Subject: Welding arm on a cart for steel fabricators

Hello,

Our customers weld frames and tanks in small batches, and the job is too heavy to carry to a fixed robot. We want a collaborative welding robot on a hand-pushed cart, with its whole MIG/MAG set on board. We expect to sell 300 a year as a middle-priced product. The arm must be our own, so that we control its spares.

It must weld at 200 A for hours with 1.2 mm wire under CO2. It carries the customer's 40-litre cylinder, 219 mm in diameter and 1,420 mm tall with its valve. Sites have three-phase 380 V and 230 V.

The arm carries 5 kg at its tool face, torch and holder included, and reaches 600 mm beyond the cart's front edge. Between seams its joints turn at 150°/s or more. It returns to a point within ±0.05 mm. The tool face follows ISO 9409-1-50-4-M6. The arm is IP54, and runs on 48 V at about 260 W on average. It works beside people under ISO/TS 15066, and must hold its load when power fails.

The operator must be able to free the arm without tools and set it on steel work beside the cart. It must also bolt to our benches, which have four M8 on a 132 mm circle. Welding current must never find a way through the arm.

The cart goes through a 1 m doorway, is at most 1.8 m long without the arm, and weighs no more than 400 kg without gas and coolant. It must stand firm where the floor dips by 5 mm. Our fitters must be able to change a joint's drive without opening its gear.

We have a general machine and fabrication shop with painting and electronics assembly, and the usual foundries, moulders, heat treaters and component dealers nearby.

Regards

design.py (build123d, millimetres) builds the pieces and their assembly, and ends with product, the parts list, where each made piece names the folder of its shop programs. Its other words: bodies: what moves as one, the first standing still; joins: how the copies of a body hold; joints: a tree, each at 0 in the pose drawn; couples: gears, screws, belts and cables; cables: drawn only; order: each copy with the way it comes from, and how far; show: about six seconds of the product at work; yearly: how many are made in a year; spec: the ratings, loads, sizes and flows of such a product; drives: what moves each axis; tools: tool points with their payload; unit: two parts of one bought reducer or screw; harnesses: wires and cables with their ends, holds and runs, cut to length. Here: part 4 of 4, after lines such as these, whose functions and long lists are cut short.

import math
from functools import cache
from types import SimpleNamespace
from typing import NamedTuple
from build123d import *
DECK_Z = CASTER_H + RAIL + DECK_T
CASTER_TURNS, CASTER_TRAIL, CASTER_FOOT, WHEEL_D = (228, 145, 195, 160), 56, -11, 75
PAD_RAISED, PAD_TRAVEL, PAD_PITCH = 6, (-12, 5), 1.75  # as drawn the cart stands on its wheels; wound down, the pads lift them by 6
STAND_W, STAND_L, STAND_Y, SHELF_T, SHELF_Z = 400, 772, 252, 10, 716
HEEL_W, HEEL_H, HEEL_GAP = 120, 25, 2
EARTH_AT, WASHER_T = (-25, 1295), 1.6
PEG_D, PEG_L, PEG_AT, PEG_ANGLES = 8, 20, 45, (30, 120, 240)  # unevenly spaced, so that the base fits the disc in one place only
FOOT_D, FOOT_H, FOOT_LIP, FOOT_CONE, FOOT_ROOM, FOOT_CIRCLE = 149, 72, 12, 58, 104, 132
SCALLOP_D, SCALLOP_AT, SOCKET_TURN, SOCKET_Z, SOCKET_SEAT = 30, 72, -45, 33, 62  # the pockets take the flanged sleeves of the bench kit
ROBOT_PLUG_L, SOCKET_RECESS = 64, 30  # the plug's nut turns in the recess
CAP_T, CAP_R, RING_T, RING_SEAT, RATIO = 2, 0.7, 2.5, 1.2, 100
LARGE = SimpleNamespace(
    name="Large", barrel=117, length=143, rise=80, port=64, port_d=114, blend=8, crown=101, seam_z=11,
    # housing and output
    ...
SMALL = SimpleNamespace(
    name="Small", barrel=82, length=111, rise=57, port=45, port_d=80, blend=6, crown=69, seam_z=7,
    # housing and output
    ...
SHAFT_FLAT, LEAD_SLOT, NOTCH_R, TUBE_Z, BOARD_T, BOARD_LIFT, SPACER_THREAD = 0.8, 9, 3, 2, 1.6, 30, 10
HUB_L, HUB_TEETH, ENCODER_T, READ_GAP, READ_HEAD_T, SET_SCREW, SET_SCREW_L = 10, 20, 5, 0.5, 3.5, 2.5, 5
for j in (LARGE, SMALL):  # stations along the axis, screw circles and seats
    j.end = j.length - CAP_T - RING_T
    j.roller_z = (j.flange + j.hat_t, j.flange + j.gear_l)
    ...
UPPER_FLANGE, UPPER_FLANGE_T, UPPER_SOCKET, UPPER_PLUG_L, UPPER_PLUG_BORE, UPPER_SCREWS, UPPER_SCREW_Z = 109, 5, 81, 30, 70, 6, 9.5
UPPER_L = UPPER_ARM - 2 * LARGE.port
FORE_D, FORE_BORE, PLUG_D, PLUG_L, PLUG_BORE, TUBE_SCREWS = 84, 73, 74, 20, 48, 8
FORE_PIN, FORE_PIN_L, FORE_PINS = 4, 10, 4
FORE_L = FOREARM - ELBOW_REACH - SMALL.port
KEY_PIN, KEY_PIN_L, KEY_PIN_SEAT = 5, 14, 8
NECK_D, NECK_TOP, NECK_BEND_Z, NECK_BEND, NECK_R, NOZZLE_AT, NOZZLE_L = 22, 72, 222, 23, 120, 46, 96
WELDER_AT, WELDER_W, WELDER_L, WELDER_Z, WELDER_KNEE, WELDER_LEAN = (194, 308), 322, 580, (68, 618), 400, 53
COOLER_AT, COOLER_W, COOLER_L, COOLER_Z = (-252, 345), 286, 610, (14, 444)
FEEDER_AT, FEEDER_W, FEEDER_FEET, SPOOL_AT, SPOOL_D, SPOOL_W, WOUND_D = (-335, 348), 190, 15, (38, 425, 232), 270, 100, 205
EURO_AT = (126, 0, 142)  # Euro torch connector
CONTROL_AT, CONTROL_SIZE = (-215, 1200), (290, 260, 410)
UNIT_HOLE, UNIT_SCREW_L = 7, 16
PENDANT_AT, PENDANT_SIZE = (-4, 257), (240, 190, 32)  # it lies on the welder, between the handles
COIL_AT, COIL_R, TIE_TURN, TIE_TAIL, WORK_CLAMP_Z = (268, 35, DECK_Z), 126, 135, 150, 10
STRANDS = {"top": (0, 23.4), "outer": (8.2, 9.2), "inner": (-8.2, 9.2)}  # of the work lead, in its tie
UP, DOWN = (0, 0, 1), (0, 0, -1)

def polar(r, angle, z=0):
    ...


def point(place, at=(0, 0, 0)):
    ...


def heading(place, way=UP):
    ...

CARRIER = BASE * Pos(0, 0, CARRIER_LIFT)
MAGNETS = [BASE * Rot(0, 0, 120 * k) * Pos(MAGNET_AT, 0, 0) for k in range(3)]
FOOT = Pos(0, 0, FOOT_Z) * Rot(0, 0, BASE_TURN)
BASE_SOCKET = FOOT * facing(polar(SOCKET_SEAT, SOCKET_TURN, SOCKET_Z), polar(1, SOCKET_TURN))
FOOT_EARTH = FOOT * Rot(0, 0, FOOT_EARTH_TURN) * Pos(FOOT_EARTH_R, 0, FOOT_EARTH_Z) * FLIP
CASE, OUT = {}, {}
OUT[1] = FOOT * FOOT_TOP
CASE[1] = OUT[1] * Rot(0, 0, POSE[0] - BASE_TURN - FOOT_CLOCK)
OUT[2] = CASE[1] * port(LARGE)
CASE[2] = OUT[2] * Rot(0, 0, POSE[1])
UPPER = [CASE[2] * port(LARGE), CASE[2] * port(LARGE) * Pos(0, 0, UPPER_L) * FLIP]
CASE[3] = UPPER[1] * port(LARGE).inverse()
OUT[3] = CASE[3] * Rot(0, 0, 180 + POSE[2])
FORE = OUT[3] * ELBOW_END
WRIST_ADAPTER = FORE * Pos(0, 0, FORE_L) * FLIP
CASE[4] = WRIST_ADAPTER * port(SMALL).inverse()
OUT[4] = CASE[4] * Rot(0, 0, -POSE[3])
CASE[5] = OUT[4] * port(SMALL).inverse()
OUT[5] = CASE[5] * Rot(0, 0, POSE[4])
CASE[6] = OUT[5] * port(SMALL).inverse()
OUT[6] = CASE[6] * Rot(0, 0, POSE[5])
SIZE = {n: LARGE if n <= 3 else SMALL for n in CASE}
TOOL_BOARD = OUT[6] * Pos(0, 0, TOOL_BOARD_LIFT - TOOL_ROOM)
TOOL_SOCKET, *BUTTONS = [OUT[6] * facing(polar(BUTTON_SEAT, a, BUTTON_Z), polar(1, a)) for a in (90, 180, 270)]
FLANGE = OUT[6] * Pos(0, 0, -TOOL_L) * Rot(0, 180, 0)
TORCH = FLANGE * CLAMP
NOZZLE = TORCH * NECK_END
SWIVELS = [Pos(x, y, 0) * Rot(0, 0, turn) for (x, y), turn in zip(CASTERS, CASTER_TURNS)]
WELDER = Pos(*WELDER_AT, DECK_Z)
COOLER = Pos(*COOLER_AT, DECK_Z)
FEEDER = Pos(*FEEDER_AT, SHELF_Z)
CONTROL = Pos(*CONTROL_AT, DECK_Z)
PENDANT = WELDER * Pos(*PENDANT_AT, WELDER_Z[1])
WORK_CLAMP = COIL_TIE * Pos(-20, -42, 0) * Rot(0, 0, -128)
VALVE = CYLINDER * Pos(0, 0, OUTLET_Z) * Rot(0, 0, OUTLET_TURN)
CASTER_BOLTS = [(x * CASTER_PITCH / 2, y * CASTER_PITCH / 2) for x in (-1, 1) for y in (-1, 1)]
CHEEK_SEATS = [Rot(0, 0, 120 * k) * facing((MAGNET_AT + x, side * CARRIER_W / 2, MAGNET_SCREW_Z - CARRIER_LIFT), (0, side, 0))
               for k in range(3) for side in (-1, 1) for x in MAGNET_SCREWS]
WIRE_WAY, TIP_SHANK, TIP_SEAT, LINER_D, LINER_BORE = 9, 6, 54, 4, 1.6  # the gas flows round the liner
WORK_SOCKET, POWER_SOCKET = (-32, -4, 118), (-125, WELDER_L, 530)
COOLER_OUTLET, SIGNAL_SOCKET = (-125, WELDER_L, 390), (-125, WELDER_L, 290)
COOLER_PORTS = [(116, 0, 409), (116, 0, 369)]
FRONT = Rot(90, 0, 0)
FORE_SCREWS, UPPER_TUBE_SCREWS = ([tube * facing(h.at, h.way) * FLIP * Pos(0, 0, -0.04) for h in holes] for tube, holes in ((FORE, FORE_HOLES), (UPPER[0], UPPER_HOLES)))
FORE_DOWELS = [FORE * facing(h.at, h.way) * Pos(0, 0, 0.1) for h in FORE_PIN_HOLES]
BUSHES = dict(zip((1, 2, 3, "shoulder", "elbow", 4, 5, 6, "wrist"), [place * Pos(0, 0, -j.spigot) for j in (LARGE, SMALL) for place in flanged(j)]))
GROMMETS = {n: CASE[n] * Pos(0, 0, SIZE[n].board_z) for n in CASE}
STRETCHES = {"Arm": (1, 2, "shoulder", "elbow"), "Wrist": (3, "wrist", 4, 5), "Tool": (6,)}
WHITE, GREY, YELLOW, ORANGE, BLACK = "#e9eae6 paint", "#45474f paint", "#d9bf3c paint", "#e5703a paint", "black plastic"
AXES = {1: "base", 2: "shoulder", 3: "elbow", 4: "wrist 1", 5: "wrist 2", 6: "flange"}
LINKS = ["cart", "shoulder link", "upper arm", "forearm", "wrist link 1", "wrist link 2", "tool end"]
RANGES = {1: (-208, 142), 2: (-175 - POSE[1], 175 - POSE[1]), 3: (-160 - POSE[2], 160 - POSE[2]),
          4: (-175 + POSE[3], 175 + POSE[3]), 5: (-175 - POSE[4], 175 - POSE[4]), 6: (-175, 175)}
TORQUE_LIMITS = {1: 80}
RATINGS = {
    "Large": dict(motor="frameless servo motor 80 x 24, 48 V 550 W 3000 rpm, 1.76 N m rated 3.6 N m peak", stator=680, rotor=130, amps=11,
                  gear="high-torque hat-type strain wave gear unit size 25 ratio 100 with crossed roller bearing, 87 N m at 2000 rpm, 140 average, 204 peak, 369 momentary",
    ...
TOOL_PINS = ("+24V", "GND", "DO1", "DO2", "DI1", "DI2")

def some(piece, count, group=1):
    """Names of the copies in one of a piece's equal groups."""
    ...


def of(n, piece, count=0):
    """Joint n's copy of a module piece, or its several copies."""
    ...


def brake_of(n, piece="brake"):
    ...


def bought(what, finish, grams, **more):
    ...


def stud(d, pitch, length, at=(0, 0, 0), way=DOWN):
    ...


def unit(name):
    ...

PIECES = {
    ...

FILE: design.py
    "Welding plug": bought("angled twist-lock welding plug 500 A", "black rubber", 180, material="brass", threads=stud(13, 4, 22)),
    "Work clamp": bought("screw-type work clamp 500 A, with socket for 95 mm2", "brass", 560, material="brass"),
    "Coil tie": bought("cable tie 300 x 4.8", "white plastic", 2),
    "Earth screw": {"bought": "ISO4762 M6x10"},
    "Foot earth screw": {"bought": "ISO4762 M4x8"},
    "Foot earth washer": {"bought": "ISO7089 M4"},
    "Foot washer": {"bought": "ISO7089 M8"},
    "Foot nut": {"bought": "ISO4032 M8"},
    "Earth washer": {"bought": "ISO7089 M6"},
    "Torch key pin": bought(f"zirconia dowel pin {KEY_PIN} h6 x {KEY_PIN_L}", "white plastic", 1.7, material="ceramic"),
    "Adapter dowel": {"bought": "ISO2338 6x12"},
    "Base peg": {"bought": f"ISO2338 {PEG_D}x{PEG_L}"},
    "Caster screw": {"bought": "ISO4017 M8x12 thread lock"},
    "Magnet screw": {"bought": "ISO7380 M8x20 thread lock", "finish": "stainless steel"},
    "Forearm dowel": {"bought": f"ISO2338 {FORE_PIN}x{FORE_PIN_L}", "finish": WHITE},
    "Upper arm screw": {"bought": "ISO10642 M3x10 thread lock", "finish": WHITE},
    "Forearm screw": {"bought": "ISO10642 M3x10 thread lock", "finish": WHITE},
    **{f"{use} screw": {"bought": f"ISO4762 {size} thread lock", "finish": "blackened steel"} for use, size in {
        "Rack": "M6x12", "Magnet top": "M4x25", "Foot": "M8x55", "Heat sink": "M2.5x16", "Upper arm adapter": "M4x12", "Wrist adapter": "M3x25", "Tool board": "M3x12",
        "Adapter": "M6x16", "Bracket": "M5x16", "Tongue": "M4x20", "Pinch": "M5x16", "Shelf": f"M6x{UNIT_SCREW_L}", "Deck": f"M6x{UNIT_SCREW_L}"}.items()}}


# ---------------------------------------------------------------- what moves as one
def sink_copies(n):
    return [[f"Heat sink-{n}"], some("Heat sink screw", 2, n), [f"Gap pad-{n}"]] if SIZE[n] is LARGE else []


def case_copies(n):
    j = SIZE[n]
    single = ["housing", "output seal", "roller bearing inner", "circular spline", "gear flange", "motor housing", "shaft seal", "stator", "wave washer",
              "rear flange", "read head", "drive board", "cap O-ring", "cap", "cap ring"]
    several = {"ball bearing outer": 2, "tie rod": 4, "board spacer": 4, "mount screw": j.count, "spline screw": j.spline_count, "brake screw": 3,
               "encoder spacer": 3, "encoder screw": 3, "board screw": 4, "cap screw": 3}
    return ([of(n, piece) for piece in single] + [copy for piece, many in several.items() for copy in of(n, piece, many)]
            + [brake_of(n), GROMMET[n]] + sum(sink_copies(n), []))


def output_copies(n):
    single = ["output flange", "output tube", "roller bearing outer", "flexspline", "output encoder ring", "output ring screw", "port dowel"]
    return [of(n, piece) for piece in single] + of(n, "port screw", SIZE[n].count) + of(n, "hat screw", 4) + [BUSH[n]]


def rotor_copies(n):
    single = ["rotor shaft", "retaining ring", "rotor", "wave generator", "tail seal", "brake hub", "motor encoder ring", "motor ring screw"]
    return [of(n, piece) for piece in single] + of(n, "ball bearing inner", 2) + [brake_of(n, "brake disc")]


def grommet_names(use, places):
    return {key: f"{stretch} {use}-{k}" for stretch, keys in STRETCHES.items() for k, key in enumerate((key for key in keys if key in places), 1)}


BUSH, GROMMET = grommet_names("cable bush", BUSHES), grommet_names("board grommet", GROMMETS)
BODIES = {
    "cart": ["Deck plate-1", "Foot-1", *output_copies(1)],
    "shoulder link": case_copies(1) + output_copies(2),
    "upper arm": [*case_copies(2), *case_copies(3), "Upper arm tube-1", *some("Seam band", 2), "Large port dowel-4", "Large port dowel-5", BUSH["shoulder"], BUSH["elbow"],
                  *some("Upper arm adapter", 2), *some("Upper arm adapter screw", 2 * LARGE.count), *some("Upper arm screw", 2 * UPPER_SCREWS)],
    "forearm": ["Elbow-1", "Forearm tube-1", "Wrist adapter-1", "Small port dowel-4", BUSH["wrist"], *some("Forearm screw", TUBE_SCREWS), *some("Forearm dowel", FORE_PINS),
                *some("Wrist adapter screw", SMALL.count), *output_copies(3), *case_copies(4)],
    "wrist link 1": case_copies(5) + output_copies(4),
    "wrist link 2": case_copies(6) + output_copies(5),
    "tool end": ["Tool flange-1", "Tool board-1", *some("Tool board spacer", 2), *some("Tool board screw", 2), *some("Wrist button", 2), "Tool socket-1", *output_copies(6),
                 "Torch adapter-1", "Adapter dowel-1", *some("Adapter screw", 4), "Torch bracket-1", *some("Bracket screw", 2), "Torch clamp-1", *some("Tongue screw", 3),
                 "Torch key pin-1", *some("Insulating shell", 2), "Clamp cap-1", *some("Pinch screw", 4), *unit("torch")],
    **{f"{AXES[n]} rotor": rotor_copies(n) for n in AXES},
    **{f"magnet handle {k}": [f"Magnet handle-{k}"] for k in (1, 2, 3)},
    **{f"caster {part} {k}": [f"Caster {part}-{k}"] for k in (1, 2, 3, 4) for part in ("wheel", "foot")},
    **{f"caster body {k}": [f"Caster body-{k}", *some("Caster axle head", 2, k)] for k in (1, 2, 3, 4)}}


def hinge(name, on, moves, place, **more):
    return {"name": name, "type": "hinge", "on": on, "moves": moves, "at": point(place), "axis": heading(place), **more}


JOINTS = [
    *(hinge(AXES[n], LINKS[n - 1], LINKS[n], CASE[n] * Pos(0, 0, sum(SIZE[n].roller_z) / 2), range=RANGES[n]) for n in AXES),
    *(hinge(f"{AXES[n]} rotor", LINKS[n if n <= 2 else n - 1], f"{AXES[n]} rotor", CASE[n] * Pos(0, 0, SIZE[n].stack_z)) for n in AXES),
    *(hinge(f"magnet {k}", "cart", f"magnet handle {k}", place * Pos(0, 0, 60), range=[0, 180], holds_by=[f"Magnet top-{k}", f"Magnet handle-{k}"])
      for k, place in enumerate(MAGNETS, 1)),
    *(joint for k, place in enumerate(SWIVELS, 1) for joint in (
        hinge(f"caster swivel {k}", "cart", f"caster body {k}", place * Pos(0, 0, 100)),
        hinge(f"caster wheel {k}", f"caster body {k}", f"caster wheel {k}", place * Pos(CASTER_TRAIL, 0, WHEEL_D / 2) * FRONT),
        hinge(f"levelling foot {k}", f"caster body {k}", f"caster foot {k}", place * Pos(CASTER_FOOT, 0, 46), type="screw", pitch=PAD_PITCH,
              range=[round(360 * travel / PAD_PITCH) for travel in PAD_TRAVEL])))]


# ---------------------------------------------------------------- joins
def module_joins(n):
    """The front bearing is bonded, as a warm aluminium seat would let a pressed ring go; the rear one floats under its wave washer."""
    inner, outer = of(n, "ball bearing inner", 2), of(n, "ball bearing outer", 2)
    bonded = [("output tube", "output flange"), ("stator", "motor housing"), ("rotor", "rotor shaft"), ("wave generator", "rotor shaft"), ("brake hub", "rotor shaft")]
    pressed = [("tail seal", "rotor shaft"), ("shaft seal", "gear flange")]
    return ([[of(n, a), of(n, b), "glue"] for a, b in bonded] + [[of(n, a), of(n, b), "press"] for a, b in pressed]
            + [[ring_copy, of(n, "rotor shaft"), "press"] for ring_copy in inner] + [[of(n, "retaining ring"), of(n, "rotor shaft"), "snap"]]
            + [[outer[0], of(n, "gear flange"), "glue"], [of(n, "port dowel"), DRIVEN[n], "press"]]
            + [[BUSH[n], of(n, "output flange"), "press"], [GROMMET[n], of(n, "drive board"), "press"]])


DRIVEN = {1: "Foot-1", 2: of(1, "housing"), 3: "Elbow-1", 4: of(5, "housing"), 5: of(6, "housing"), 6: "Tool flange-1"}
WELDS = [
    *(pair for k in (1, 2) for pair in (
        ("Front rail-1", f"Nose rail-{k}"), (f"Nose rail-{k}", f"Step rail-{k}"), (f"Step rail-{k}", f"Side rail-{k}"), (f"Side rail-{k}", "Rear rail-1"),
        *((member, f"Nose rail-{k}") for member in some("Nose member", 2)), *((member, f"Side rail-{k}") for member in some("Cross member", 3)),
        (f"Caster pad-{k}", "Front rail-1"), (f"Caster pad-{k}", "Nose member-1"), (f"Caster pad-{k + 2}", "Cross member-3"), (f"Caster pad-{k + 2}", f"Side rail-{3 - k}"),
        (f"Rack post-{k}", "Rack plate-1"), (f"Rack post-{k}", "Rack top-1"), (f"Rack post-{k}", "Rack rail-1"), (f"Rack post-{k}", f"Rack side rail-{k}"),
        (f"Rack hoop-{k}", "Rack plate-1"), (f"Rack hoop-{k}", "Rack top-1"), (f"Rack hoop-{k}", f"Rack side rail-{k}"),
        (f"Chain lug-{k}", f"Rack hoop-{k}"), (f"Chain lug-{k + 2}", f"Rack hoop-{k}"))),
    *(("Deck plate-1", copy) for copy in ["Front rail-1", "Rear rail-1", *some("Nose rail", 2), *some("Step rail", 2), *some("Side rail", 2), *some("Nose member", 2),
                                          *some("Cross member", 3), "Pedestal column-1", *some("Stand leg", 4)]),
    ("Rack heel-1", "Rack plate-1"), ("Pedestal disc-1", "Pedestal column-1"), *(("Shelf-1", leg) for leg in some("Stand leg", 4))]
JOINS = [
    *([a, b, "weld"] for a, b in WELDS),
    *([f"Chain-{(k + 1) // 2}", f"Chain lug-{k}", "linked"] for k in (1, 2, 3, 4)),
    *([magnet, "Pedestal disc-1", "magnet"] for magnet in some("Magnet body", 3)),
    *([peg, "Pedestal disc-1", "press"] for peg in some("Base peg", 3)),
    ["Rating plate-1", "Magnet carrier-1", "glue"], ["Forearm tube-1", "Elbow-1", "glue"],
    *([pin, "Magnet carrier-1", "glue"] for pin in some("Foot dowel", 2)),
    *([pin, piece, "press"] for pin in some("Forearm dowel", FORE_PINS) for piece in ("Forearm tube-1", "Elbow-1")),
    *(["Upper arm tube-1", adapter, "glue"] for adapter in some("Upper arm adapter", 2)),
    [BUSH["shoulder"], "Upper arm adapter-1", "press"], [BUSH["elbow"], "Upper arm adapter-2", "press"], [BUSH["wrist"], "Wrist adapter-1", "press"],
    *([pad, sink, "glue"] for pad, sink in zip(some("Gap pad", 3), some("Heat sink", 3))),
    *(join for n in AXES for join in module_joins(n)),
    ["Large port dowel-4", of(2, "housing"), "press"], ["Large port dowel-5", of(3, "housing"), "press"],
    ["Small port dowel-4", of(4, "housing"), "press"], ["Adapter dowel-1", "Torch adapter-1", "press"], ["Torch key pin-1", "Torch clamp-1", "glue"],
    ["Insulating shell-1", "Torch clamp-1", "glue"], ["Insulating shell-2", "Clamp cap-1", "glue"], ["Welding wire-1", "Spool-1", "linked"],
    *([band, "Upper arm tube-1", "press"] for band in some("Seam band", 2)),  # held by their own stretch
    *([wheel, "Deck plate-1", "rests"] for wheel in some("Welder wheel", 4)),
    *([copy, "Deck plate-1", "rests"] for copy in ("Work clamp-1", "Coil tie-1")),  # fixed to the work lead, and tied round it
    ["Pendant-1", "Welder case-1", "rests"],
    ["Gas cylinder-1", "Rack plate-1", "rests"]]  # rack and chains catch it if it leans


# ---------------------------------------------------------------- order of assembly
def put(names, way=None, travel=60, **more):
    step = {"put": [names] if isinstance(names, str) else names, **more}
    return {**step, "from": list(way), "travel": travel} if way else step


def drive_module(n):
    """Gear, motor, brake and encoders are built, run in and calibrated on the bench as one module.
    Both ball bearings are pressed on by their inner rings while the loose shaft stands with its other end on the anvil. From then on nothing
    is pressed through them: the front one slides into its bonded seat, and the stator, on a guide, passes over the rear one.
    The cam enters the gear in the open, while the shaft is turned by hand; a fixture on the flange's pilot centres the output tube's tail
    within 0.02 mm as its bond cures."""
    j, rear, front = SIZE[n], heading(CASE[n]), heading(CASE[n], DOWN)
    bearings = [list(pair) for pair in zip(of(n, "ball bearing inner", 2), of(n, "ball bearing outer", 2))]
    return [
        {"group": f"output {n}", "steps": [put(of(n, "output flange")), put(of(n, "output tube"), rear)]},
        {"group": f"rotor {n}", "steps": [put(of(n, "rotor shaft")), put(bearings[0], front), put(of(n, "retaining ring"), front),
                                          put(of(n, "rotor"), rear), put(bearings[1], rear)]},
        {"group": f"input {n}", "steps": [put(of(n, "gear flange")), put(f"@rotor {n}", rear), put(of(n, "shaft seal"), front), put(of(n, "wave generator"), front)]},
        {"group": f"stator {n}", "steps": [put(of(n, "motor housing")), put(of(n, "stator"), rear)]},
        {"group": f"module {n}", "steps": [
            put([of(n, part) for part in ("roller bearing outer", "roller bearing inner", "flexspline", "circular spline")]),
            put(f"@output {n}", front, j.length), put(of(n, "hat screw", 4), front),
            *(put(names, rear, j.length) for names in (
                f"@input {n}", of(n, "spline screw", j.spline_count), of(n, "tie rod", 4), f"@stator {n}", of(n, "wave washer"), of(n, "rear flange"),
                of(n, "board spacer", 4), of(n, "tail seal"), of(n, "brake hub"), [brake_of(n), brake_of(n, "brake disc")], of(n, "brake screw", 3), of(n, "motor encoder ring"))),
            put(of(n, "motor ring screw"), heading(CASE[n], (1, 0, 0))),
            *(put(names, rear) for names in (of(n, "encoder spacer", 3), of(n, "read head"), of(n, "encoder screw", 3))),
            put(of(n, "output encoder ring"), rear), put(of(n, "output ring screw"), heading(CASE[n], (1, 0, 0))),
            *(put(names, rear) for names in sink_copies(n))]},
        {"group": f"housing {n}", "steps": [put(of(n, "housing")), put(of(n, "output seal"), front)]}]


def bolt_module(n, module):
    return [put(names, heading(CASE[n]), SIZE[n].length) for names in (of(n, "port dowel"), module, of(n, "port screw", SIZE[n].count))]


def wire_and_bolt_module(n):
    """While the output flange is still in the open, the bus is drawn through its tube, and the slit bush is closed round it and pressed home."""
    return [{"group": f"wired module {n}", "steps": [put(f"@module {n}"), put(BUSH[n], heading(CASE[n], DOWN), 20)]}, *bolt_module(n, f"@wired module {n}")]


def slide_housing(n):
    return put(f"@housing {n}", heading(CASE[n]), SIZE[n].length)


def finish_joint(n):
    """The plugs pass the board's hole one by one; then its grommet is closed round the wires."""
    return [put(names, heading(CASE[n]), SIZE[n].length) for names in (of(n, "mount screw", SIZE[n].count), of(n, "drive board"), of(n, "board screw", 4), GROMMET[n])]


def joint_stack(n):
    """The module is bolted to the link that it drives, and the housing slid over it. It is changed the same way, with its gear closed."""
    return [*wire_and_bolt_module(n), slide_housing(n), *finish_joint(n)]


def arm_adapter(k, adapter):
    return [put(names, heading(UPPER[k - 1])) for names in (f"Large port dowel-{k + 3}", adapter, some("Upper arm adapter screw", LARGE.count, k))]


def radial(piece, places, first=1, way=UP):
    return [put(f"{piece}-{k}", heading(place, way), 20) for k, place in enumerate(places, first)]


ORDER = [
    put("Front rail-1"),
    *(put(names, UP) for names in (some("Nose rail", 2), some("Step rail", 2), some("Side rail", 2), "Rear rail-1", some("Nose member", 2), some("Cross member", 3),
                                   some("Caster pad", 4), "Deck plate-1", "Pedestal column-1", "Pedestal disc-1", some("Stand leg", 4), "Shelf-1")),
    {"group": "rack", "steps": [put("Rack plate-1"), put("Rack heel-1", UP), put(some("Rack post", 2), UP), put("Rack rail-1", (0, -1, 0)), put("Rack top-1", UP),
                                put(some("Rack side rail", 2), (0, 1, 0)), put(some("Rack hoop", 2), (0, 1, 0)), put(some("Chain lug", 4), (0, 1, 0))]},
    put("@rack", UP), put(some("Rack screw", 4), UP, 30), put("Earth washer-1", UP), put("Earth screw-1", UP),
    *(put([f"Caster {part}-{k}" for part in ("plate", "body", "wheel", "foot")] + some("Caster axle head", 2, k), DOWN) for k in (1, 2, 3, 4)),
    *(put(some("Caster screw", 16)[k::4], path=[[0, 0, -13], [2 * x, 2 * y, 0]]) for k, (x, y) in enumerate(CASTER_BOLTS)),

    *(group for n in AXES for group in drive_module(n)),
    # The base socket's wires and their bush go in through the foot's open underside.
    {"group": "foot", "steps": [
        put("Foot-1"), put("Base socket-1", heading(BASE_SOCKET), 25), *bolt_module(1, "@module 1"),
        *(put(name, DOWN, FOOT_H) for name in (BUSH[1], "Foot earth washer-1", "Foot earth screw-1"))]},
    {"group": "magnetic base", "steps": [
        put("Magnet carrier-1"), put("Rating plate-1", heading(CARRIER * Rot(0, 0, 120), (-1, 0, 0))),
        *(put([f"Magnet {part}-{k}" for part in ("body", "top", "handle")], UP) for k in (1, 2, 3)),
        put(some("Magnet top screw", 12), UP, 30),  # they come fitted in the magnets
        *(put(some("Magnet screw", 2, k + 1), heading(CARRIER * seat), 25) for k, seat in enumerate(CHEEK_SEATS[::2])),
        put(some("Foot dowel", 2), UP), put("Insulator-1", UP), put("@foot", UP), put(some("Foot washer", 4, 2), UP, 240), put(some("Foot screw", 4), UP, 240),
        *(put(some(piece, 4), DOWN) for piece in ("Insulating sleeve", "Foot washer", "Foot nut"))]},
    put(some("Base peg", 3), UP), put("@magnetic base", UP), slide_housing(1), *finish_joint(1), *joint_stack(2),

    # The upper arm's bus comes with the shoulder adapter, and the tube is slid over it. Its far end is drawn into the elbow's housing,
    # which is still empty, so that a hand reaches in to close the bush round it.
    {"group": "shoulder adapter", "steps": [put("Upper arm adapter-1"), put(BUSH["shoulder"], heading(UPPER[0], DOWN))]},
    *arm_adapter(1, "@shoulder adapter"),
    put("Upper arm tube-1", heading(UPPER[0])), *radial("Upper arm screw", UPPER_TUBE_SCREWS[:UPPER_SCREWS]),
    {"group": "elbow housing", "steps": [put("@housing 3"), *arm_adapter(2, "Upper arm adapter-2")]},
    put("@elbow housing", heading(UPPER[0])), *radial("Upper arm screw", UPPER_TUBE_SCREWS[UPPER_SCREWS:], UPPER_SCREWS + 1),
    put(BUSH["elbow"], path=[heading(CASE[3], move) for move in ((-LARGE.port, 0, 0), (0, 0, LARGE.rise))]),
    # The forearm's bus comes with the wrist adapter. The forearm is slid over it, and its slack lets the elbow's module be wired 90 mm off its seat.
    {"group": "forearm", "steps": [put("Elbow-1"), put("Forearm tube-1", heading(FORE)), *radial("Forearm dowel", FORE_DOWELS, way=DOWN)]},
    {"group": "wrist adapter", "steps": [put("Wrist adapter-1"), put(BUSH["wrist"], heading(WRIST_ADAPTER, DOWN))]},
    {"group": "forearm and wrist", "steps": [
        put("Tool flange-1"), put("Tool socket-1", heading(TOOL_SOCKET)), *(put(f"Wrist button-{k}", heading(place)) for k, place in enumerate(BUTTONS, 1)),
        *(put(names, heading(OUT[6])) for names in (some("Tool board spacer", 2), "Tool board-1", some("Tool board screw", 2))),
        *joint_stack(6), *joint_stack(5), *joint_stack(4),
        *(put(names, heading(WRIST_ADAPTER)) for names in ("Small port dowel-4", "@wrist adapter", some("Wrist adapter screw", SMALL.count), "@forearm")),
        *radial("Forearm screw", FORE_SCREWS), *wire_and_bolt_module(3)]},
    put("@forearm and wrist", heading(CASE[3], DOWN), LARGE.length), *finish_joint(3),
    # The bands are closed rings: pulled onto the tube before it is fitted, and slid over the screws at this step
    put(some("Seam band", 2), in_place="threaded"),
    *(put(names, heading(CASE[n]), 20) for n in AXES for names in (of(n, "cap O-ring"), of(n, "cap"), of(n, "cap ring"), of(n, "cap screw", 3))),

    {"group": "pinned adapter", "steps": [put("Torch adapter-1"), put("Adapter dowel-1", heading(FLANGE, DOWN))]},
    {"group": "torch holder", "steps": [
        put("Torch bracket-1"), put("@pinned adapter", heading(FLANGE, DOWN)), put(some("Bracket screw", 2), heading(FLANGE, DOWN)),
        put("Torch clamp-1", heading(TORCH, (1, 0, 0))), put(some("Tongue screw", 3), heading(TORCH, (0, -1, 0))),
        *(put(name, heading(TORCH, (1, 0, 0))) for name in ("Torch key pin-1", "Insulating shell-1"))]},
    {"group": "lined cap", "steps": [put("Clamp cap-1"), put("Insulating shell-2", heading(TORCH, (-1, 0, 0)))]},
    put("@torch holder", heading(FLANGE)), put(some("Adapter screw", 4), heading(FLANGE), 25),
    *(put(names, heading(TORCH, (1, 0, 0))) for names in (unit("torch"), "@lined cap", some("Pinch screw", 4))),

    put(unit("feeder"), UP), put(some("Shelf screw", 4), DOWN, 30), put(unit("cooler"), (-1, 0, 0), 400), put(unit("controller"), UP), put(some("Deck screw", 8), DOWN),
    put(unit("welder"), (1, 0, 0), 400), put(unit("pendant"), UP),
    # The wire is bought ready wound on its spool
    {"group": "spool", "steps": [put("Spool-1"), put("Welding wire-1", in_place="wound")]}, put("@spool", (1, 0, 0), 130), put("Spool nut-1", (1, 0, 0), 30),
    put(unit("cylinder"), path=[[0, 0, HEEL_H + 3], [0, 300, 0]]), put(some("Chain", 2), in_place="opened"), put(unit("regulator"), heading(VALVE, (1, 0, 0))),
    put("Robot plug-1", heading(BASE_SOCKET), 20), put("Torch plug-1", (0, -1, 0)), put("Welding plug-1", (0, -1, 0), 25), put("Welding plug-2", (0, 1, 0), 25),
    put("Work clamp-1", UP), put("Coil tie-1", in_place="tied")]


# ---------------------------------------------------------------- wiring
# Supplies
#   3 x 380 V 25 kVA: mains cord to the welder, which feeds the cooler (230 V), the feeder (24 V), the regulator's heater (36 V) and the arc.
#   230 V: mains cord to the control box. The stop buttons on the pendant and on the box cut both 48 V lines, and open START, which ends arc and wire.
#   Earth: each mains unit through its cord, the cart through the earth lead, the arm through the robot cable's PE core to a screw in its foot.
#     The arm is insulated from the welding circuit at both ends: under the foot, and in the torch's clamp.
#   48 V bus: control box, robot cable, base socket, then from drive board to drive board. It takes 5.4 A on average; the controller
#     holds it to 15 A without end and 30 A for two seconds. Each stretch has a fuse that its wire and plugs bear:
#     to the elbow 15 A slow in the box (AWG16, XT30), on to the wrists 8 A on the elbow's board (AWG18, VH),
#     on to the tool board 1 A on the last wrist's board (AWG26, GH).
#   48 V SAFE, 1 A, fused 1.6 A in the box (AWG24, PH): feeds the brake coils and, through a diode, the gate drivers, and nothing else.
#     No motor can generate into it, so that a stop closes all brakes and blocks all bridges whatever the processors do.
#   3.3 V 0.2 A: a converter on each board.
# Each joint
#   Motor: the bridge of its drive board, through J3. Brake: from SAFE to the board's low-side switch, through J4.
#   Motor and output encoder: the read head, through J7.
# Tool end: the two buttons and the socket's inputs and outputs go to the tool board.
# Welding: the weld signal cable starts gas, wire and arc and sets volts and feed. The current runs through feeder power lead,
#   torch cable, contact tip and arc into the work, and back through the work lead.
POWER, FUSED, SIGNALS = ("GND", "+48V"), "+48V_FUSED", ("SAFE", "CANH", "CANL")
TOOL_BUS, ENCODER_PINS = POWER + SIGNALS[1:], ("+3V3", "GND", "SCK", "MOSI", "MISO", "CS_ENCODER")

FROM_OUTLET = ("GND", f"{FUSED}>+48V")
WELD_SIGNALS = ("START", "GAS", "INCH", "ARC_ON", "COMMON", "SET_VOLTS", "SET_FEED", "SET_ZERO")
PENDANT_SIGNALS = ("PENDANT_24V", "PENDANT_0V", "STOP_A", "STOP_B", "ENABLE_A", "ENABLE_B", "DATA_P", "DATA_N")
SPARE_AT, SPARE_R = point(CONTROL, (-30, -15, CONTROL_SIZE[2])), 100
ARC_AMPS = 250  # without end; 420 at 35% duty, 500 at 25%
ARM_AMPS, WRIST_AMPS, TOOL_AMPS, SIGNAL_AMPS = 15, 8, 0.7, (1, 0.05, 0.05)


def points(place, *spots):
    return [point(place, at) for at in spots]


def end(copy, by, place, at, out, **more):
    return {"on": copy, "by": by, "at": point(place, at), "out": heading(place, out), **more}


def header(n, ref, **more):
    return {"board": of(n, "drive board") if n in CASE else "Tool board-1", "ref": ref, **more}


def harness(name, a, b, length, way, after=None, laid=(), **contents):
    run = {"via": ["a", length, *way, "b"], **dict(laid)}
    return {"name": name, "ends": {"a": a, "b": b}, "runs": [run], **({"after": after} if after else {}), **contents}


def wires(nets, kind, colours, amps, a="a", b="b", first=1):
    return [[net, f"{a}.{first + k}", f"{b}.{k + 1}", f"{kind} {colour}", load] for k, (net, colour, load) in enumerate(zip(nets, colours.split(), amps))]


def grip(copy, place, z):
    return {"by": copy, "at": point(place, (0, 0, z)), "along": heading(place), "after": copy}


def bush_grip(key):
    return grip(BUSH[key], BUSHES[key], 1)


def over_board(n, *spots):
    return points(CASE[n] * Pos(0, 0, SIZE[n].board_z + BOARD_T), *spots)


# For each header of a drive board: the free length of its tail, and where that is led, from the middle of the board's top.
TAILS = {"Large": {"J1": (23, (-6, 0, 8)), "J8": (19, (0, -5, 8)), "J5": (28, (7, -7, 11)), "J2": (29, (45, 0, -3)), "J6": (40, (37, -10, 11), (45, -6, 0)),
                   "J3": (60, (0, 42.5, -34), (0, 42.5, -5)), "J4": (54, (42, -19, -2), (38, -20, 11)), "J7": (50, (42, 15, -3), (38, 15, 10))},
         "Small": {"J1": (19, (-5, 0, 8)), "J8": (29, (-5, -6, 13)), "J5": (26, (7, 0, 13)), "J2": (32, (29, -11, 1)), "J6": (38, (27, -2, 12), (32, -2, 0)),
                   "J3": (70, (0, 27, -33), (0, 30.5, -5), (0, 27, 14.5)), "J4": (55, (12, 30, -2), (12, 27.5, 12)), "J7": (45, (31, 9.5, -3), (27, 9.5, 11))}}
PORT_TAIL = {"Large": 43, "Small": 28}  # from the breakout to the bush in the port


def tail(n, ref):
    length, *spots = TAILS[SIZE[n].name][ref]
    return [length, *over_board(n, *spots)]


def through_axis(n, **refs):
    """Ends, holds and runs from a drive board to its output flange. Two grommets grip the loose, fine-stranded wires, which are laid
    straight at the middle of the joint's range, so that they twist only between them: 1,400 degrees a metre in a large joint, 1,900 in a small."""
    j = SIZE[n]
    return ({name: header(n, ref, after=GROMMET[n]) for name, ref in refs.items()},
            {"board": grip(GROMMET[n], GROMMETS[n], BOARD_T / 2), "flange": bush_grip(n)},
            [*([name, *tail(n, ref), "board"] for name, ref in refs.items()), ["board", j.board_z + j.spigot + 1, "flange"]])


def through_port(n, bush, plugged, **refs):
    """Ends, holds and runs from a drive board, past its flat and along the motor, to the bush in the port."""
    j, fork = SIZE[n], f"fork {n}"
    gap = (j.sleeve + j.bore) / 4
    return ({name: header(n, ref, after=plugged) for name, ref in refs.items()},
            {fork: {"at": point(CASE[n], (gap, 0, j.board_z - 14)), "along": heading(CASE[n])}},
            [*([name, *tail(n, ref), fork] for name, ref in refs.items()), [fork, PORT_TAIL[j.name], point(CASE[n], (gap + 1, 0, j.rise + 5)), bush]])


def joined(name, after, contents, *stretches):
    ends, holds, runs = zip(*stretches)
    return {"name": name, "after": after, "ends": {k: v for part in ends for k, v in part.items()}, "holds": {k: v for part in holds for k, v in part.items()},
            "runs": sum(runs, []), "wires": contents}


def can_pair(a, b, first, other):
    """Bought ready twisted: 20 mm lay, 120 ohm."""
    return [[net, f"{a}.{first + k}", f"{b}.{other + k}", f"AWG26 PTFE flex twisted pair {colour}", SIGNAL_AMPS[1]]
            for k, (net, colour) in enumerate(zip(SIGNALS[1:], ("yellow", "green")))]


def bus(name, amps, after, *stretches, nets=POWER, signals_from=("s", 1), more=()):
    """Power runs from a to b; SAFE and the twisted CAN pair run from s to t. Each plug passes the joints' bores before their grommets go in."""
    power, (source, pin) = wires(nets, f"AWG{16 if amps == ARM_AMPS else 18} PTFE flex", "black red", (amps, amps)), signals_from
    safe = wires(SIGNALS, "AWG24 PTFE flex", "orange", SIGNAL_AMPS, source, "t", pin)
    return joined(name, after, [*power, *safe, *can_pair(source, "t", pin + 1, 2), *more], *stretches)


def joint_leads(n):
    j, place = SIZE[n], CASE[n]
    low, high, turn = j.stack_z + j.stack + j.winding / 2, j.brake_top - 8, -28 if j is LARGE else 66
    motor = end(of(n, "stator"), "lead", place, (0, j.stator / 2 - 2, low), REAR, row=heading(place, (1, 0, 0)), pitch=2)
    brake = end(brake_of(n), "lead", place, polar(j.brake_d / 2, turn, high), polar(1, turn), row=heading(place, polar(1, turn + 90)), pitch=1.5)
    head = end(of(n, "read head"), "lead", place, polar(j.ring_d / 2 + 0.5, 10, j.head_top - READ_HEAD_T / 2), polar(1, 10), row=heading(place, polar(1, 100)), pitch=0.9)
    leads = [("Motor", motor, "J3", wires("UVW", f"AWG{16 if j is LARGE else 22} PTFE flex", "brown white blue", (RATINGS[j.name]["amps"],) * 3)),
             ("Brake", brake, "J4", wires(("SAFE", "BRAKE"), "AWG26 PTFE", "orange grey", (0.2, 0.2))),
             ("Encoder", head, "J7", wires(ENCODER_PINS, "AWG28 PTFE", "red black white blue green yellow", (0.1, 0.1, 0.01, 0.01, 0.01, 0.01)))]
    return [harness(f"{name} leads {n}", a, header(n, ref, after=BOARD_ON[n]), tail(n, ref)[0], tail(n, ref)[1:], a["on"], wires=contents) for name, a, ref, contents in leads]


def tool_leads(name, copy, place, ref, length, bow, nets, colours, amps):
    return harness(name, end(copy, "lead", place, (0, 0, -9), DOWN, pitch=0.9), header(7, ref, keyed="only its own lead reaches it"), length,
                   points(TOOL_BOARD, bow), "Tool board screw-1", wires=wires(nets, "AWG26 PTFE", colours, amps))


def cable(name, kind, d, length, a, b, way, laid=(), **more):
    return harness(name, a, b, length, way, laid=laid, cables=[{"kind": kind, "d": d, "from": "a", "to": "b", **more}])


def cores(nets, colours, amps):
    return [[net, str(k), str(k), colour, load] for k, (net, colour, load) in enumerate(zip(nets, colours, amps), 1)]


def coiled(centre, radii, heights, start, turns):
    """Points of a coil, eight to a turn, clockwise from above."""
    count = round(8 * turns)
    mix = lambda ends, k: ends[0] + (ends[1] - ends[0]) * k / count
    return points(Pos(*centre), *(polar(mix(radii, k), start - 45 * k, mix(heights, k)) for k in range(count + 1)))


def slack(place, z0, z1):
    """One open turn inside a tube: the length that lets the tube be drawn off its adapter."""
    return points(place, *(polar(26, 90 * k, z0 + (z1 - z0) * k / 6) for k in range(1, 6)))


def through_tie(strand):
    x, z = STRANDS[strand]
    return points(Pos(*COIL_AT), polar(COIL_R + x - 2, TIE_TURN + 45, z), polar(COIL_R + x, TIE_TURN, z))


def loose_end(at, out):
    return {"by": "open", "at": at, "out": out}


BOARD_ON = {n: of(n, "board screw", 4)[0] for n in CASE}
MODULE_ON = {n: of(n, "port screw", SIZE[n].count)[0] for n in CASE}
REAR, FORWARD = (0, 1, 0), (0, -1, 0)
TORCH_PLUG = FEEDER * Pos(*EURO_AT)
HARNESSES = [
    bus("Base bus", ARM_AMPS, MODULE_ON[1], through_axis(1, b="J1", t="J5"),
        ({"a": end("Base socket-1", "lead", BASE_SOCKET, (0, 0, -11), DOWN, pitch=3),
          "pe": end("Foot earth screw-1", "ring M4", FOOT_EARTH, (0, 0, WASHER_T / 2), (-1, 0, 0), row=DOWN, after="Foot earth screw-1")}, {},
         [["a", 85, point(FOOT, polar(8, SOCKET_TURN, SOCKET_Z + 2)), "flange"], ["a", 110, point(FOOT, (0, 0, 14)), "pe"]]),
        signals_from=("a", 3), more=[["PE", "a.6", "pe.1", "2.5 mm2 green-yellow"]]),
    bus("Shoulder bus", ARM_AMPS, "@module 2", through_port(1, "flange", MODULE_ON[2], a="J2", s="J6"), through_axis(2, b="J1", t="J5")),
    bus("Upper arm bus", ARM_AMPS, "Upper arm adapter-1", through_port(2, "shoulder", "Upper arm adapter screw-1", a="J2", s="J6"), through_port(3, "elbow", GROMMET[3], b="J2", t="J6"),
        ({}, {key: bush_grip(key) for key in ("shoulder", "elbow")}, [{"via": ["shoulder", 350, *slack(UPPER[0], 0, UPPER_L), "elbow"], "cover": "ties"}])),
    bus("Forearm bus", WRIST_AMPS, "Wrist adapter-1", through_axis(3, a="J8", s="J5"), through_port(4, "wrist", "Wrist adapter screw-1", b="J2", t="J6"),
        ({}, {"wrist": bush_grip("wrist")}, [{"via": ["flange", 470, point(OUT[3], (19, 0, -45)), *slack(FORE, 0, FORE_L), "wrist"], "cover": "ties"}]), nets=FROM_OUTLET),
    *(bus(f"Wrist {n - 3} bus", WRIST_AMPS, f"@module {n}", through_axis(n, a="J1", s="J5"), through_port(n + 1, "flange", MODULE_ON[n], b="J2", t="J6")) for n in (4, 5)),
    joined("Tool bus", "@module 6", wires(FROM_OUTLET, "AWG26 silicone", "black red", (TOOL_AMPS, TOOL_AMPS)) + can_pair("a", "b", 3, 3), through_axis(6, a="J8"),
           ({"b": header(7, "J1", after=of(6, "port dowel"))}, {}, [["b", 70, *points(TOOL_BOARD, (-4, 17, 14), (10, 8, 11), (6, -2, 10)), "flange"]])),
    *(leads for n in CASE for leads in joint_leads(n)),
    tool_leads("Tool socket leads", "Tool socket-1", TOOL_SOCKET, "J2", 27, (0, 17, 14), TOOL_PINS, "brown blue white grey pink green", (1, 1, 0.5, 0.5, 0.01, 0.01)),
    tool_leads("Button leads 1", "Wrist button-1", BUTTONS[0], "J3", 24, (-18, 0, 13), ("BUTTON1", "GND"), "white black", (0.01, 0.01)),
    tool_leads("Button leads 2", "Wrist button-2", BUTTONS[1], "J4", 25, (0, -17, 13), ("BUTTON2", "GND"), "grey black", (0.01, 0.01)),

    # In one sleeve: welding current, the wire's liner, gas, and coolant out and back.
    harness("Torch cable", end("Euro socket-1", "mould", TORCH_PLUG, (0, -150, 0), FORWARD, drawn="Torch plug-1"), end("Torch body-1", "mould", TORCH, (0, 0, -190), DOWN), 2850,
            [(-220, 97, 838), (-247, 11, 789), (-283, -60, 721), (-321, -109, 645), (-368, -141, 548), (-405, -142, 427), (-410, -115, 327), (-380, -70, 255), (-350, -7, 214),
             (-305, 66, 187), (-218, 155, 192), (-140, 200, 272), (-85, 208, 450), (-40, 145, 660), (-50, 100, 748), (-105, 35, 873), (-165, -40, 980), (-200, -100, 1060),
             (-215, -180, 1146), (-185, -255, 1218), (-115, -335, 1290), (-25, -402, 1328), (50, -445, 1332)],
            laid={"cover": "sleeve"}, wires=[["ARC", "a.1", "b.1", "70 mm2 silicone black", ARC_AMPS]],
            cables=[{"kind": kind, "d": d, "from": "a", "to": "b"} for kind, d in [(f"black wire guide hose 12x{LINER_BORE} with steel spiral liner", 12)] + [("black PU hose 10x6.5", 10)] * 3]),
    harness("Work lead", end("Welder front-1", "mould", WELDER * Pos(*WORK_SOCKET), (0, -36, -36), DOWN, drawn="Welding plug-1"),
            end("Work clamp-1", "lead", WORK_CLAMP, (0, 0, WORK_CLAMP_Z), (-1, 0, 0)), 2480,
            [(172, 258, DECK_Z + 42), (215, 222, DECK_Z + 12), *coiled(COIL_AT, (150, 138), (9, 9), 45, 0.5), *through_tie("top"),
             *coiled(COIL_AT, (138, 122), (32, 14), 90, 0.625), *through_tie("outer"), *coiled(COIL_AT, (138, 106), (9, 9), 105, 0.625), *through_tie("inner")],
            laid={"dressed": True}, wires=[["WORK", "a.1", "b.1", "95 mm2 silicone black", ARC_AMPS]]),
    *(cable(f"Coolant hose {k}", "blue PU hose 6x4", 6, 360 + 55 * k, end("Torch plug-1", "fitting", TORCH_PLUG, (15, -20 - 18 * k, -15), (1, 0, -1)),
            end(f"Water coupling-{k}", "fitting", COOLER * Pos(*at), (0, -28, 0), FORWARD), [(-150, 262 - 22 * k, 790), (-115 + 15 * k, 220 - 15 * k, 700), (-125 + 10 * k, 225, 650 - 40 * k)])
      for k, at in enumerate(COOLER_PORTS, 1)),
    cable("Gas jumper", "blue PU hose 6x4", 6, 245, end("Gas coupling-1", "fitting", FEEDER, (27, -26, 102), FORWARD), end("Torch plug-1", "fitting", TORCH_PLUG, (0, -75, -21), DOWN),
          [(-303, 275, 795), (-255, 258, 740), (-213, 268, 780)]),
    # The gas hose goes on from its coil to the regulator's outlet, behind the cylinder
    cable("Gas hose", "blue PU hose 8x5", 8, 2950, end("Feeder drive-1", "fitting", FEEDER, (109, 200, 34), REAR), end("Regulator-1", "fitting", VALVE, (156, 28, -48), DOWN),
          [(-240, 720, SHELF_Z + 30), *coiled((-290, 900, SHELF_Z), (88, 76), (5, 50), 225, 2.375), (-120, 1030, 775), (20, 1160, 830), (90, 1270, 920), (140, 1335, 1080),
           (230, 1366, 1190), (318, 1325, 1290), (365, 1220, 1375)]),
    cable("Heater lead", "2x0.75 cable", 5.5, 990, end("Regulator-1", "lead", VALVE, (108, -48, -27), DOWN), end("Welder case-1", "XLR 3", WELDER, (110, WELDER_L, 520), REAR),
          [(330, 1108, 1393), (373, 1065, 1266), (414, 1060, 1134), (428, 1060, 1005), (425, 1060, 828), (382, 1055, 738), (318, 1000, 698)], amps=4),
    # Cables behind and between the units
    # The spare lengths of robot cable and pendant lead lie coiled on the control box: the arm can be set on the work, and the pendant goes with the operator.
    # The robot cable is a hybrid: its CAN pair is twisted and has a screen of its own under the common one.
    cable("Robot cable", "3x2.5 + 1x0.34 + 2x0.34 screened cable with separately screened 120 ohm twisted pair", 10.5, 5200,
          end("Control box-1", "M23 6", CONTROL, (CONTROL_SIZE[0] / 2, -100, 50), (1, 0, 0), exit=UP),
          end("Base socket-1", "M23 6", BASE_SOCKET, (0, 0, ROBOT_PLUG_L), UP, drawn="Robot plug-1"),
          [(-10, 1095, 420), (-10, 1090, 530), (-80, 1088, 586), *coiled(SPARE_AT, (SPARE_R, SPARE_R), (6, 56), -90, 4.625), (-80, 1175, 622), (-20, 1140, 520),
           (10, 1085, 320), (14, 1000, 205), (14, 880, DECK_Z + 6), (14, 340, DECK_Z + 6), (14, 270, 230), (25, 260, 350), (58, 236, 470), (90, 165, 521)],
          cores=cores((*POWER, *SIGNALS, "PE"), ("black", "red", "orange 0.34 mm2", "white 0.34 mm2", "blue 0.34 mm2", "green-yellow"), (ARM_AMPS, ARM_AMPS, *SIGNAL_AMPS, 0))),
    cable("Pendant lead", "8x0.25 screened cable", 6.8, 4200, end("Control box-1", "M17 8", CONTROL, (CONTROL_SIZE[0] / 2, -20, 280), (1, 0, 0)),
          end("Pendant-1", "lead", PENDANT, (-PENDANT_SIZE[0] / 2, 35, PENDANT_SIZE[2] / 2), (-1, 0, 0)),
          [(40, 1175, 500), (25, 1140, 590), (-50, 1092, 644), *coiled(SPARE_AT, (SPARE_R, SPARE_R), (66, 100), -90, 4.625), (-85, 1165, 688), (-50, 1040, 722),
           (-45, 800, 730), (-35, 680, 755), (5, 612, 792)],
          cores=cores(PENDANT_SIGNALS, "white brown green yellow grey pink blue red".split(), (0.5, 0.5) + (0.05,) * 6)),
    harness("Feeder power lead", end("Welder case-1", "mould", WELDER * Pos(*POWER_SOCKET), (0, 36, 36), UP, drawn="Welding plug-2"),
            end("Feeder drive-1", "lead", FEEDER, (109, 200, 90), REAR), 605, [(25, 915, 805), (-60, 870, 760), (-140, 760, 750), (-215, 650, 795)],
            wires=[["ARC", "a.1", "b.1", "95 mm2 silicone black", ARC_AMPS]]),
    cable("Weld signal cable", "8x0.25 screened cable", 6.8, 1010, end("Control box-1", "M12 8", CONTROL, (-CONTROL_SIZE[0] / 2, -95, 70), (-1, 0, 0), exit=UP),
          end("Welder case-1", "M12 8", WELDER, SIGNAL_SOCKET, REAR), [(-385, 1115, 400), (-372, 1070, 530), (-290, 1045, 580), (-120, 1045, 520), (20, 1020, 470)],
          cores=cores(WELD_SIGNALS, "white brown green yellow grey pink blue red".split(), (0.05,) * 8)),
    cable("Feeder control cable", "6x1 cable", 10, 730, end("Welder case-1", "M23 6", WELDER, (-60, WELDER_L, 580), REAR), end("Feeder drive-1", "lead", FEEDER, (109, 200, 60), REAR),
          [(80, 1010, 745), (-50, 970, SHELF_Z + 8), (-160, 810, SHELF_Z + 12), (-215, 660, 765)], amps=4),
    cable("Cooler cord", "3x0.75 cable", 7, 380, end("Cooler chassis-1", "lead", COOLER, (100, COOLER_L, 390), REAR), end("Welder case-1", "C13", WELDER, COOLER_OUTLET, REAR),
          [(-120, 1035, 550), (-20, 1052, 540), (55, 1010, 550)], amps=2),
    harness("Earth lead", end("Control box-1", "lead", CONTROL, (CONTROL_SIZE[0] / 2, 10, 40), (1, 0, 0)),
            end("Earth screw-1", "ring M6", Pos(*EARTH_AT, DECK_Z), (0, 0, WASHER_T), FORWARD, row=UP), 115, [(-32, 1230, DECK_Z + 22)],
            wires=[["PE", "a.1", "b.1", "4 mm2 green-yellow"]]),
    # Both mains cords go on to the wall, and are drawn as far as the deck
    cable("Welder mains cord", "4x10 cable", 16.6, 385, end("Welder case-1", "lead", WELDER, (110, WELDER_L, 130), REAR), loose_end((60, 1030, DECK_Z + 9), (1, 0, 0)),
          [(285, 985, 260), (190, 1030, DECK_Z + 20)], cores=cores(("L1", "L2", "L3", "PE"), ("brown", "black", "grey", "green-yellow"), (30, 30, 30, 0))),
    cable("Control box cord", "3x1.5 cable", 8.5, 225, end("Control box-1", "C13", CONTROL, (CONTROL_SIZE[0] / 2, -60, 50), (1, 0, 0)), loose_end((15, 1330, DECK_Z + 5), FORWARD),
          [(15, 1190, DECK_Z + 25)], cores=cores(("L", "PE", "N"), ("brown", "green-yellow", "blue"), (7, 0, 7)))]

# The welding wire, from the spool between the feed rolls into the torch's liner.
CABLES = [{"d": 1.2, "finish": "copper", "through": [["cart", point(FEEDER, (EURO_AT[0], y, z)), FORWARD]
                                                     for y, z in ((SPOOL_AT[1], SPOOL_AT[2] - WOUND_D / 2), (200, EURO_AT[2]), (60, EURO_AT[2]))]}]

PASSES = [(1.1, False, (-25.4, 54.3, 0, 39.8, 15, 28.8)), (0.6, True, (-12.7, 49.9, 5.2, 36.7, 16.6, 15.6)), (0.6, True, (1.1, 49.9, 3.9, 30.6, 17.3, 1)),
          (0.6, False, (6, 35, -20, 35, 0, -50)), (0.6, False, (11.1, 17.9, 24.5, 20.6, -13.2, -109.3)),
          (0.5, True, (11.6, 24, 18.8, 21.3, -13.1, -59.8)), (0.5, True, (15.8, 28.4, 13.6, 21.3, -13, -14.1)),
          (0.5, True, (20.8, 28.5, 12.6, 21.3, -12.7, 30.9)), (0.5, True, (23.8, 24.3, 16.5, 21.6, -12.5, 77.8)), (1, False, (0,) * 6)]
SHOW = [{"move": dict(zip(AXES.values(), angles)), "seconds": seconds, "steady": welds} for seconds, welds, angles in PASSES]

product = {
    "name": "Mobile cart welding cobot",
    "yearly": 300,
    "pieces": PIECES,
    "bodies": BODIES,
    "joins": JOINS,
    "joints": JOINTS,
    "couples": [{"follows": f"{AXES[n]} rotor", "drive": AXES[n], "ratio": RATIO if n <= 2 else -RATIO,
                 "between": [of(n, "wave generator"), of(n, "flexspline")], "unit": True} for n in AXES],
    "drives": [{"joint": AXES[n], "by": [of(n, "stator"), of(n, "rotor")], "rated": min(RATINGS[SIZE[n].name]["rated"], TORQUE_LIMITS.get(n, math.inf)),
                "peak": min(RATINGS[SIZE[n].name]["peak"], TORQUE_LIMITS.get(n, math.inf)), "speed": 180, "brake": True} for n in AXES],
    "tools": [{"on": "Tool flange-1", "at": point(FLANGE), "payload_kg": 5}],  # the 1.9 kg of torch and holder are part of it, though drawn besides
    "harnesses": HARNESSES,
    "cables": CABLES,
    "order": ORDER,
    "show": SHOW,
    # Volts, watts and IP number are the arm's alone; the flow is the last stretch of the gas, through the torch
    "spec": {"grams": 340000, "volts": 48, "watts": 260, "ip": 54, "mates": [["Tool flange-1", "PCD 50"], ["Foot-1", "PCD 132"]],
             "flows": [{"of": "CO2", "bar": 0.2, "in": point(TORCH, ((WIRE_WAY + LINER_D) / 4, 0, -187)), "out": point(NOZZLE, (6, 0, NOZZLE_L - 3)), "bore": 2}]},
}
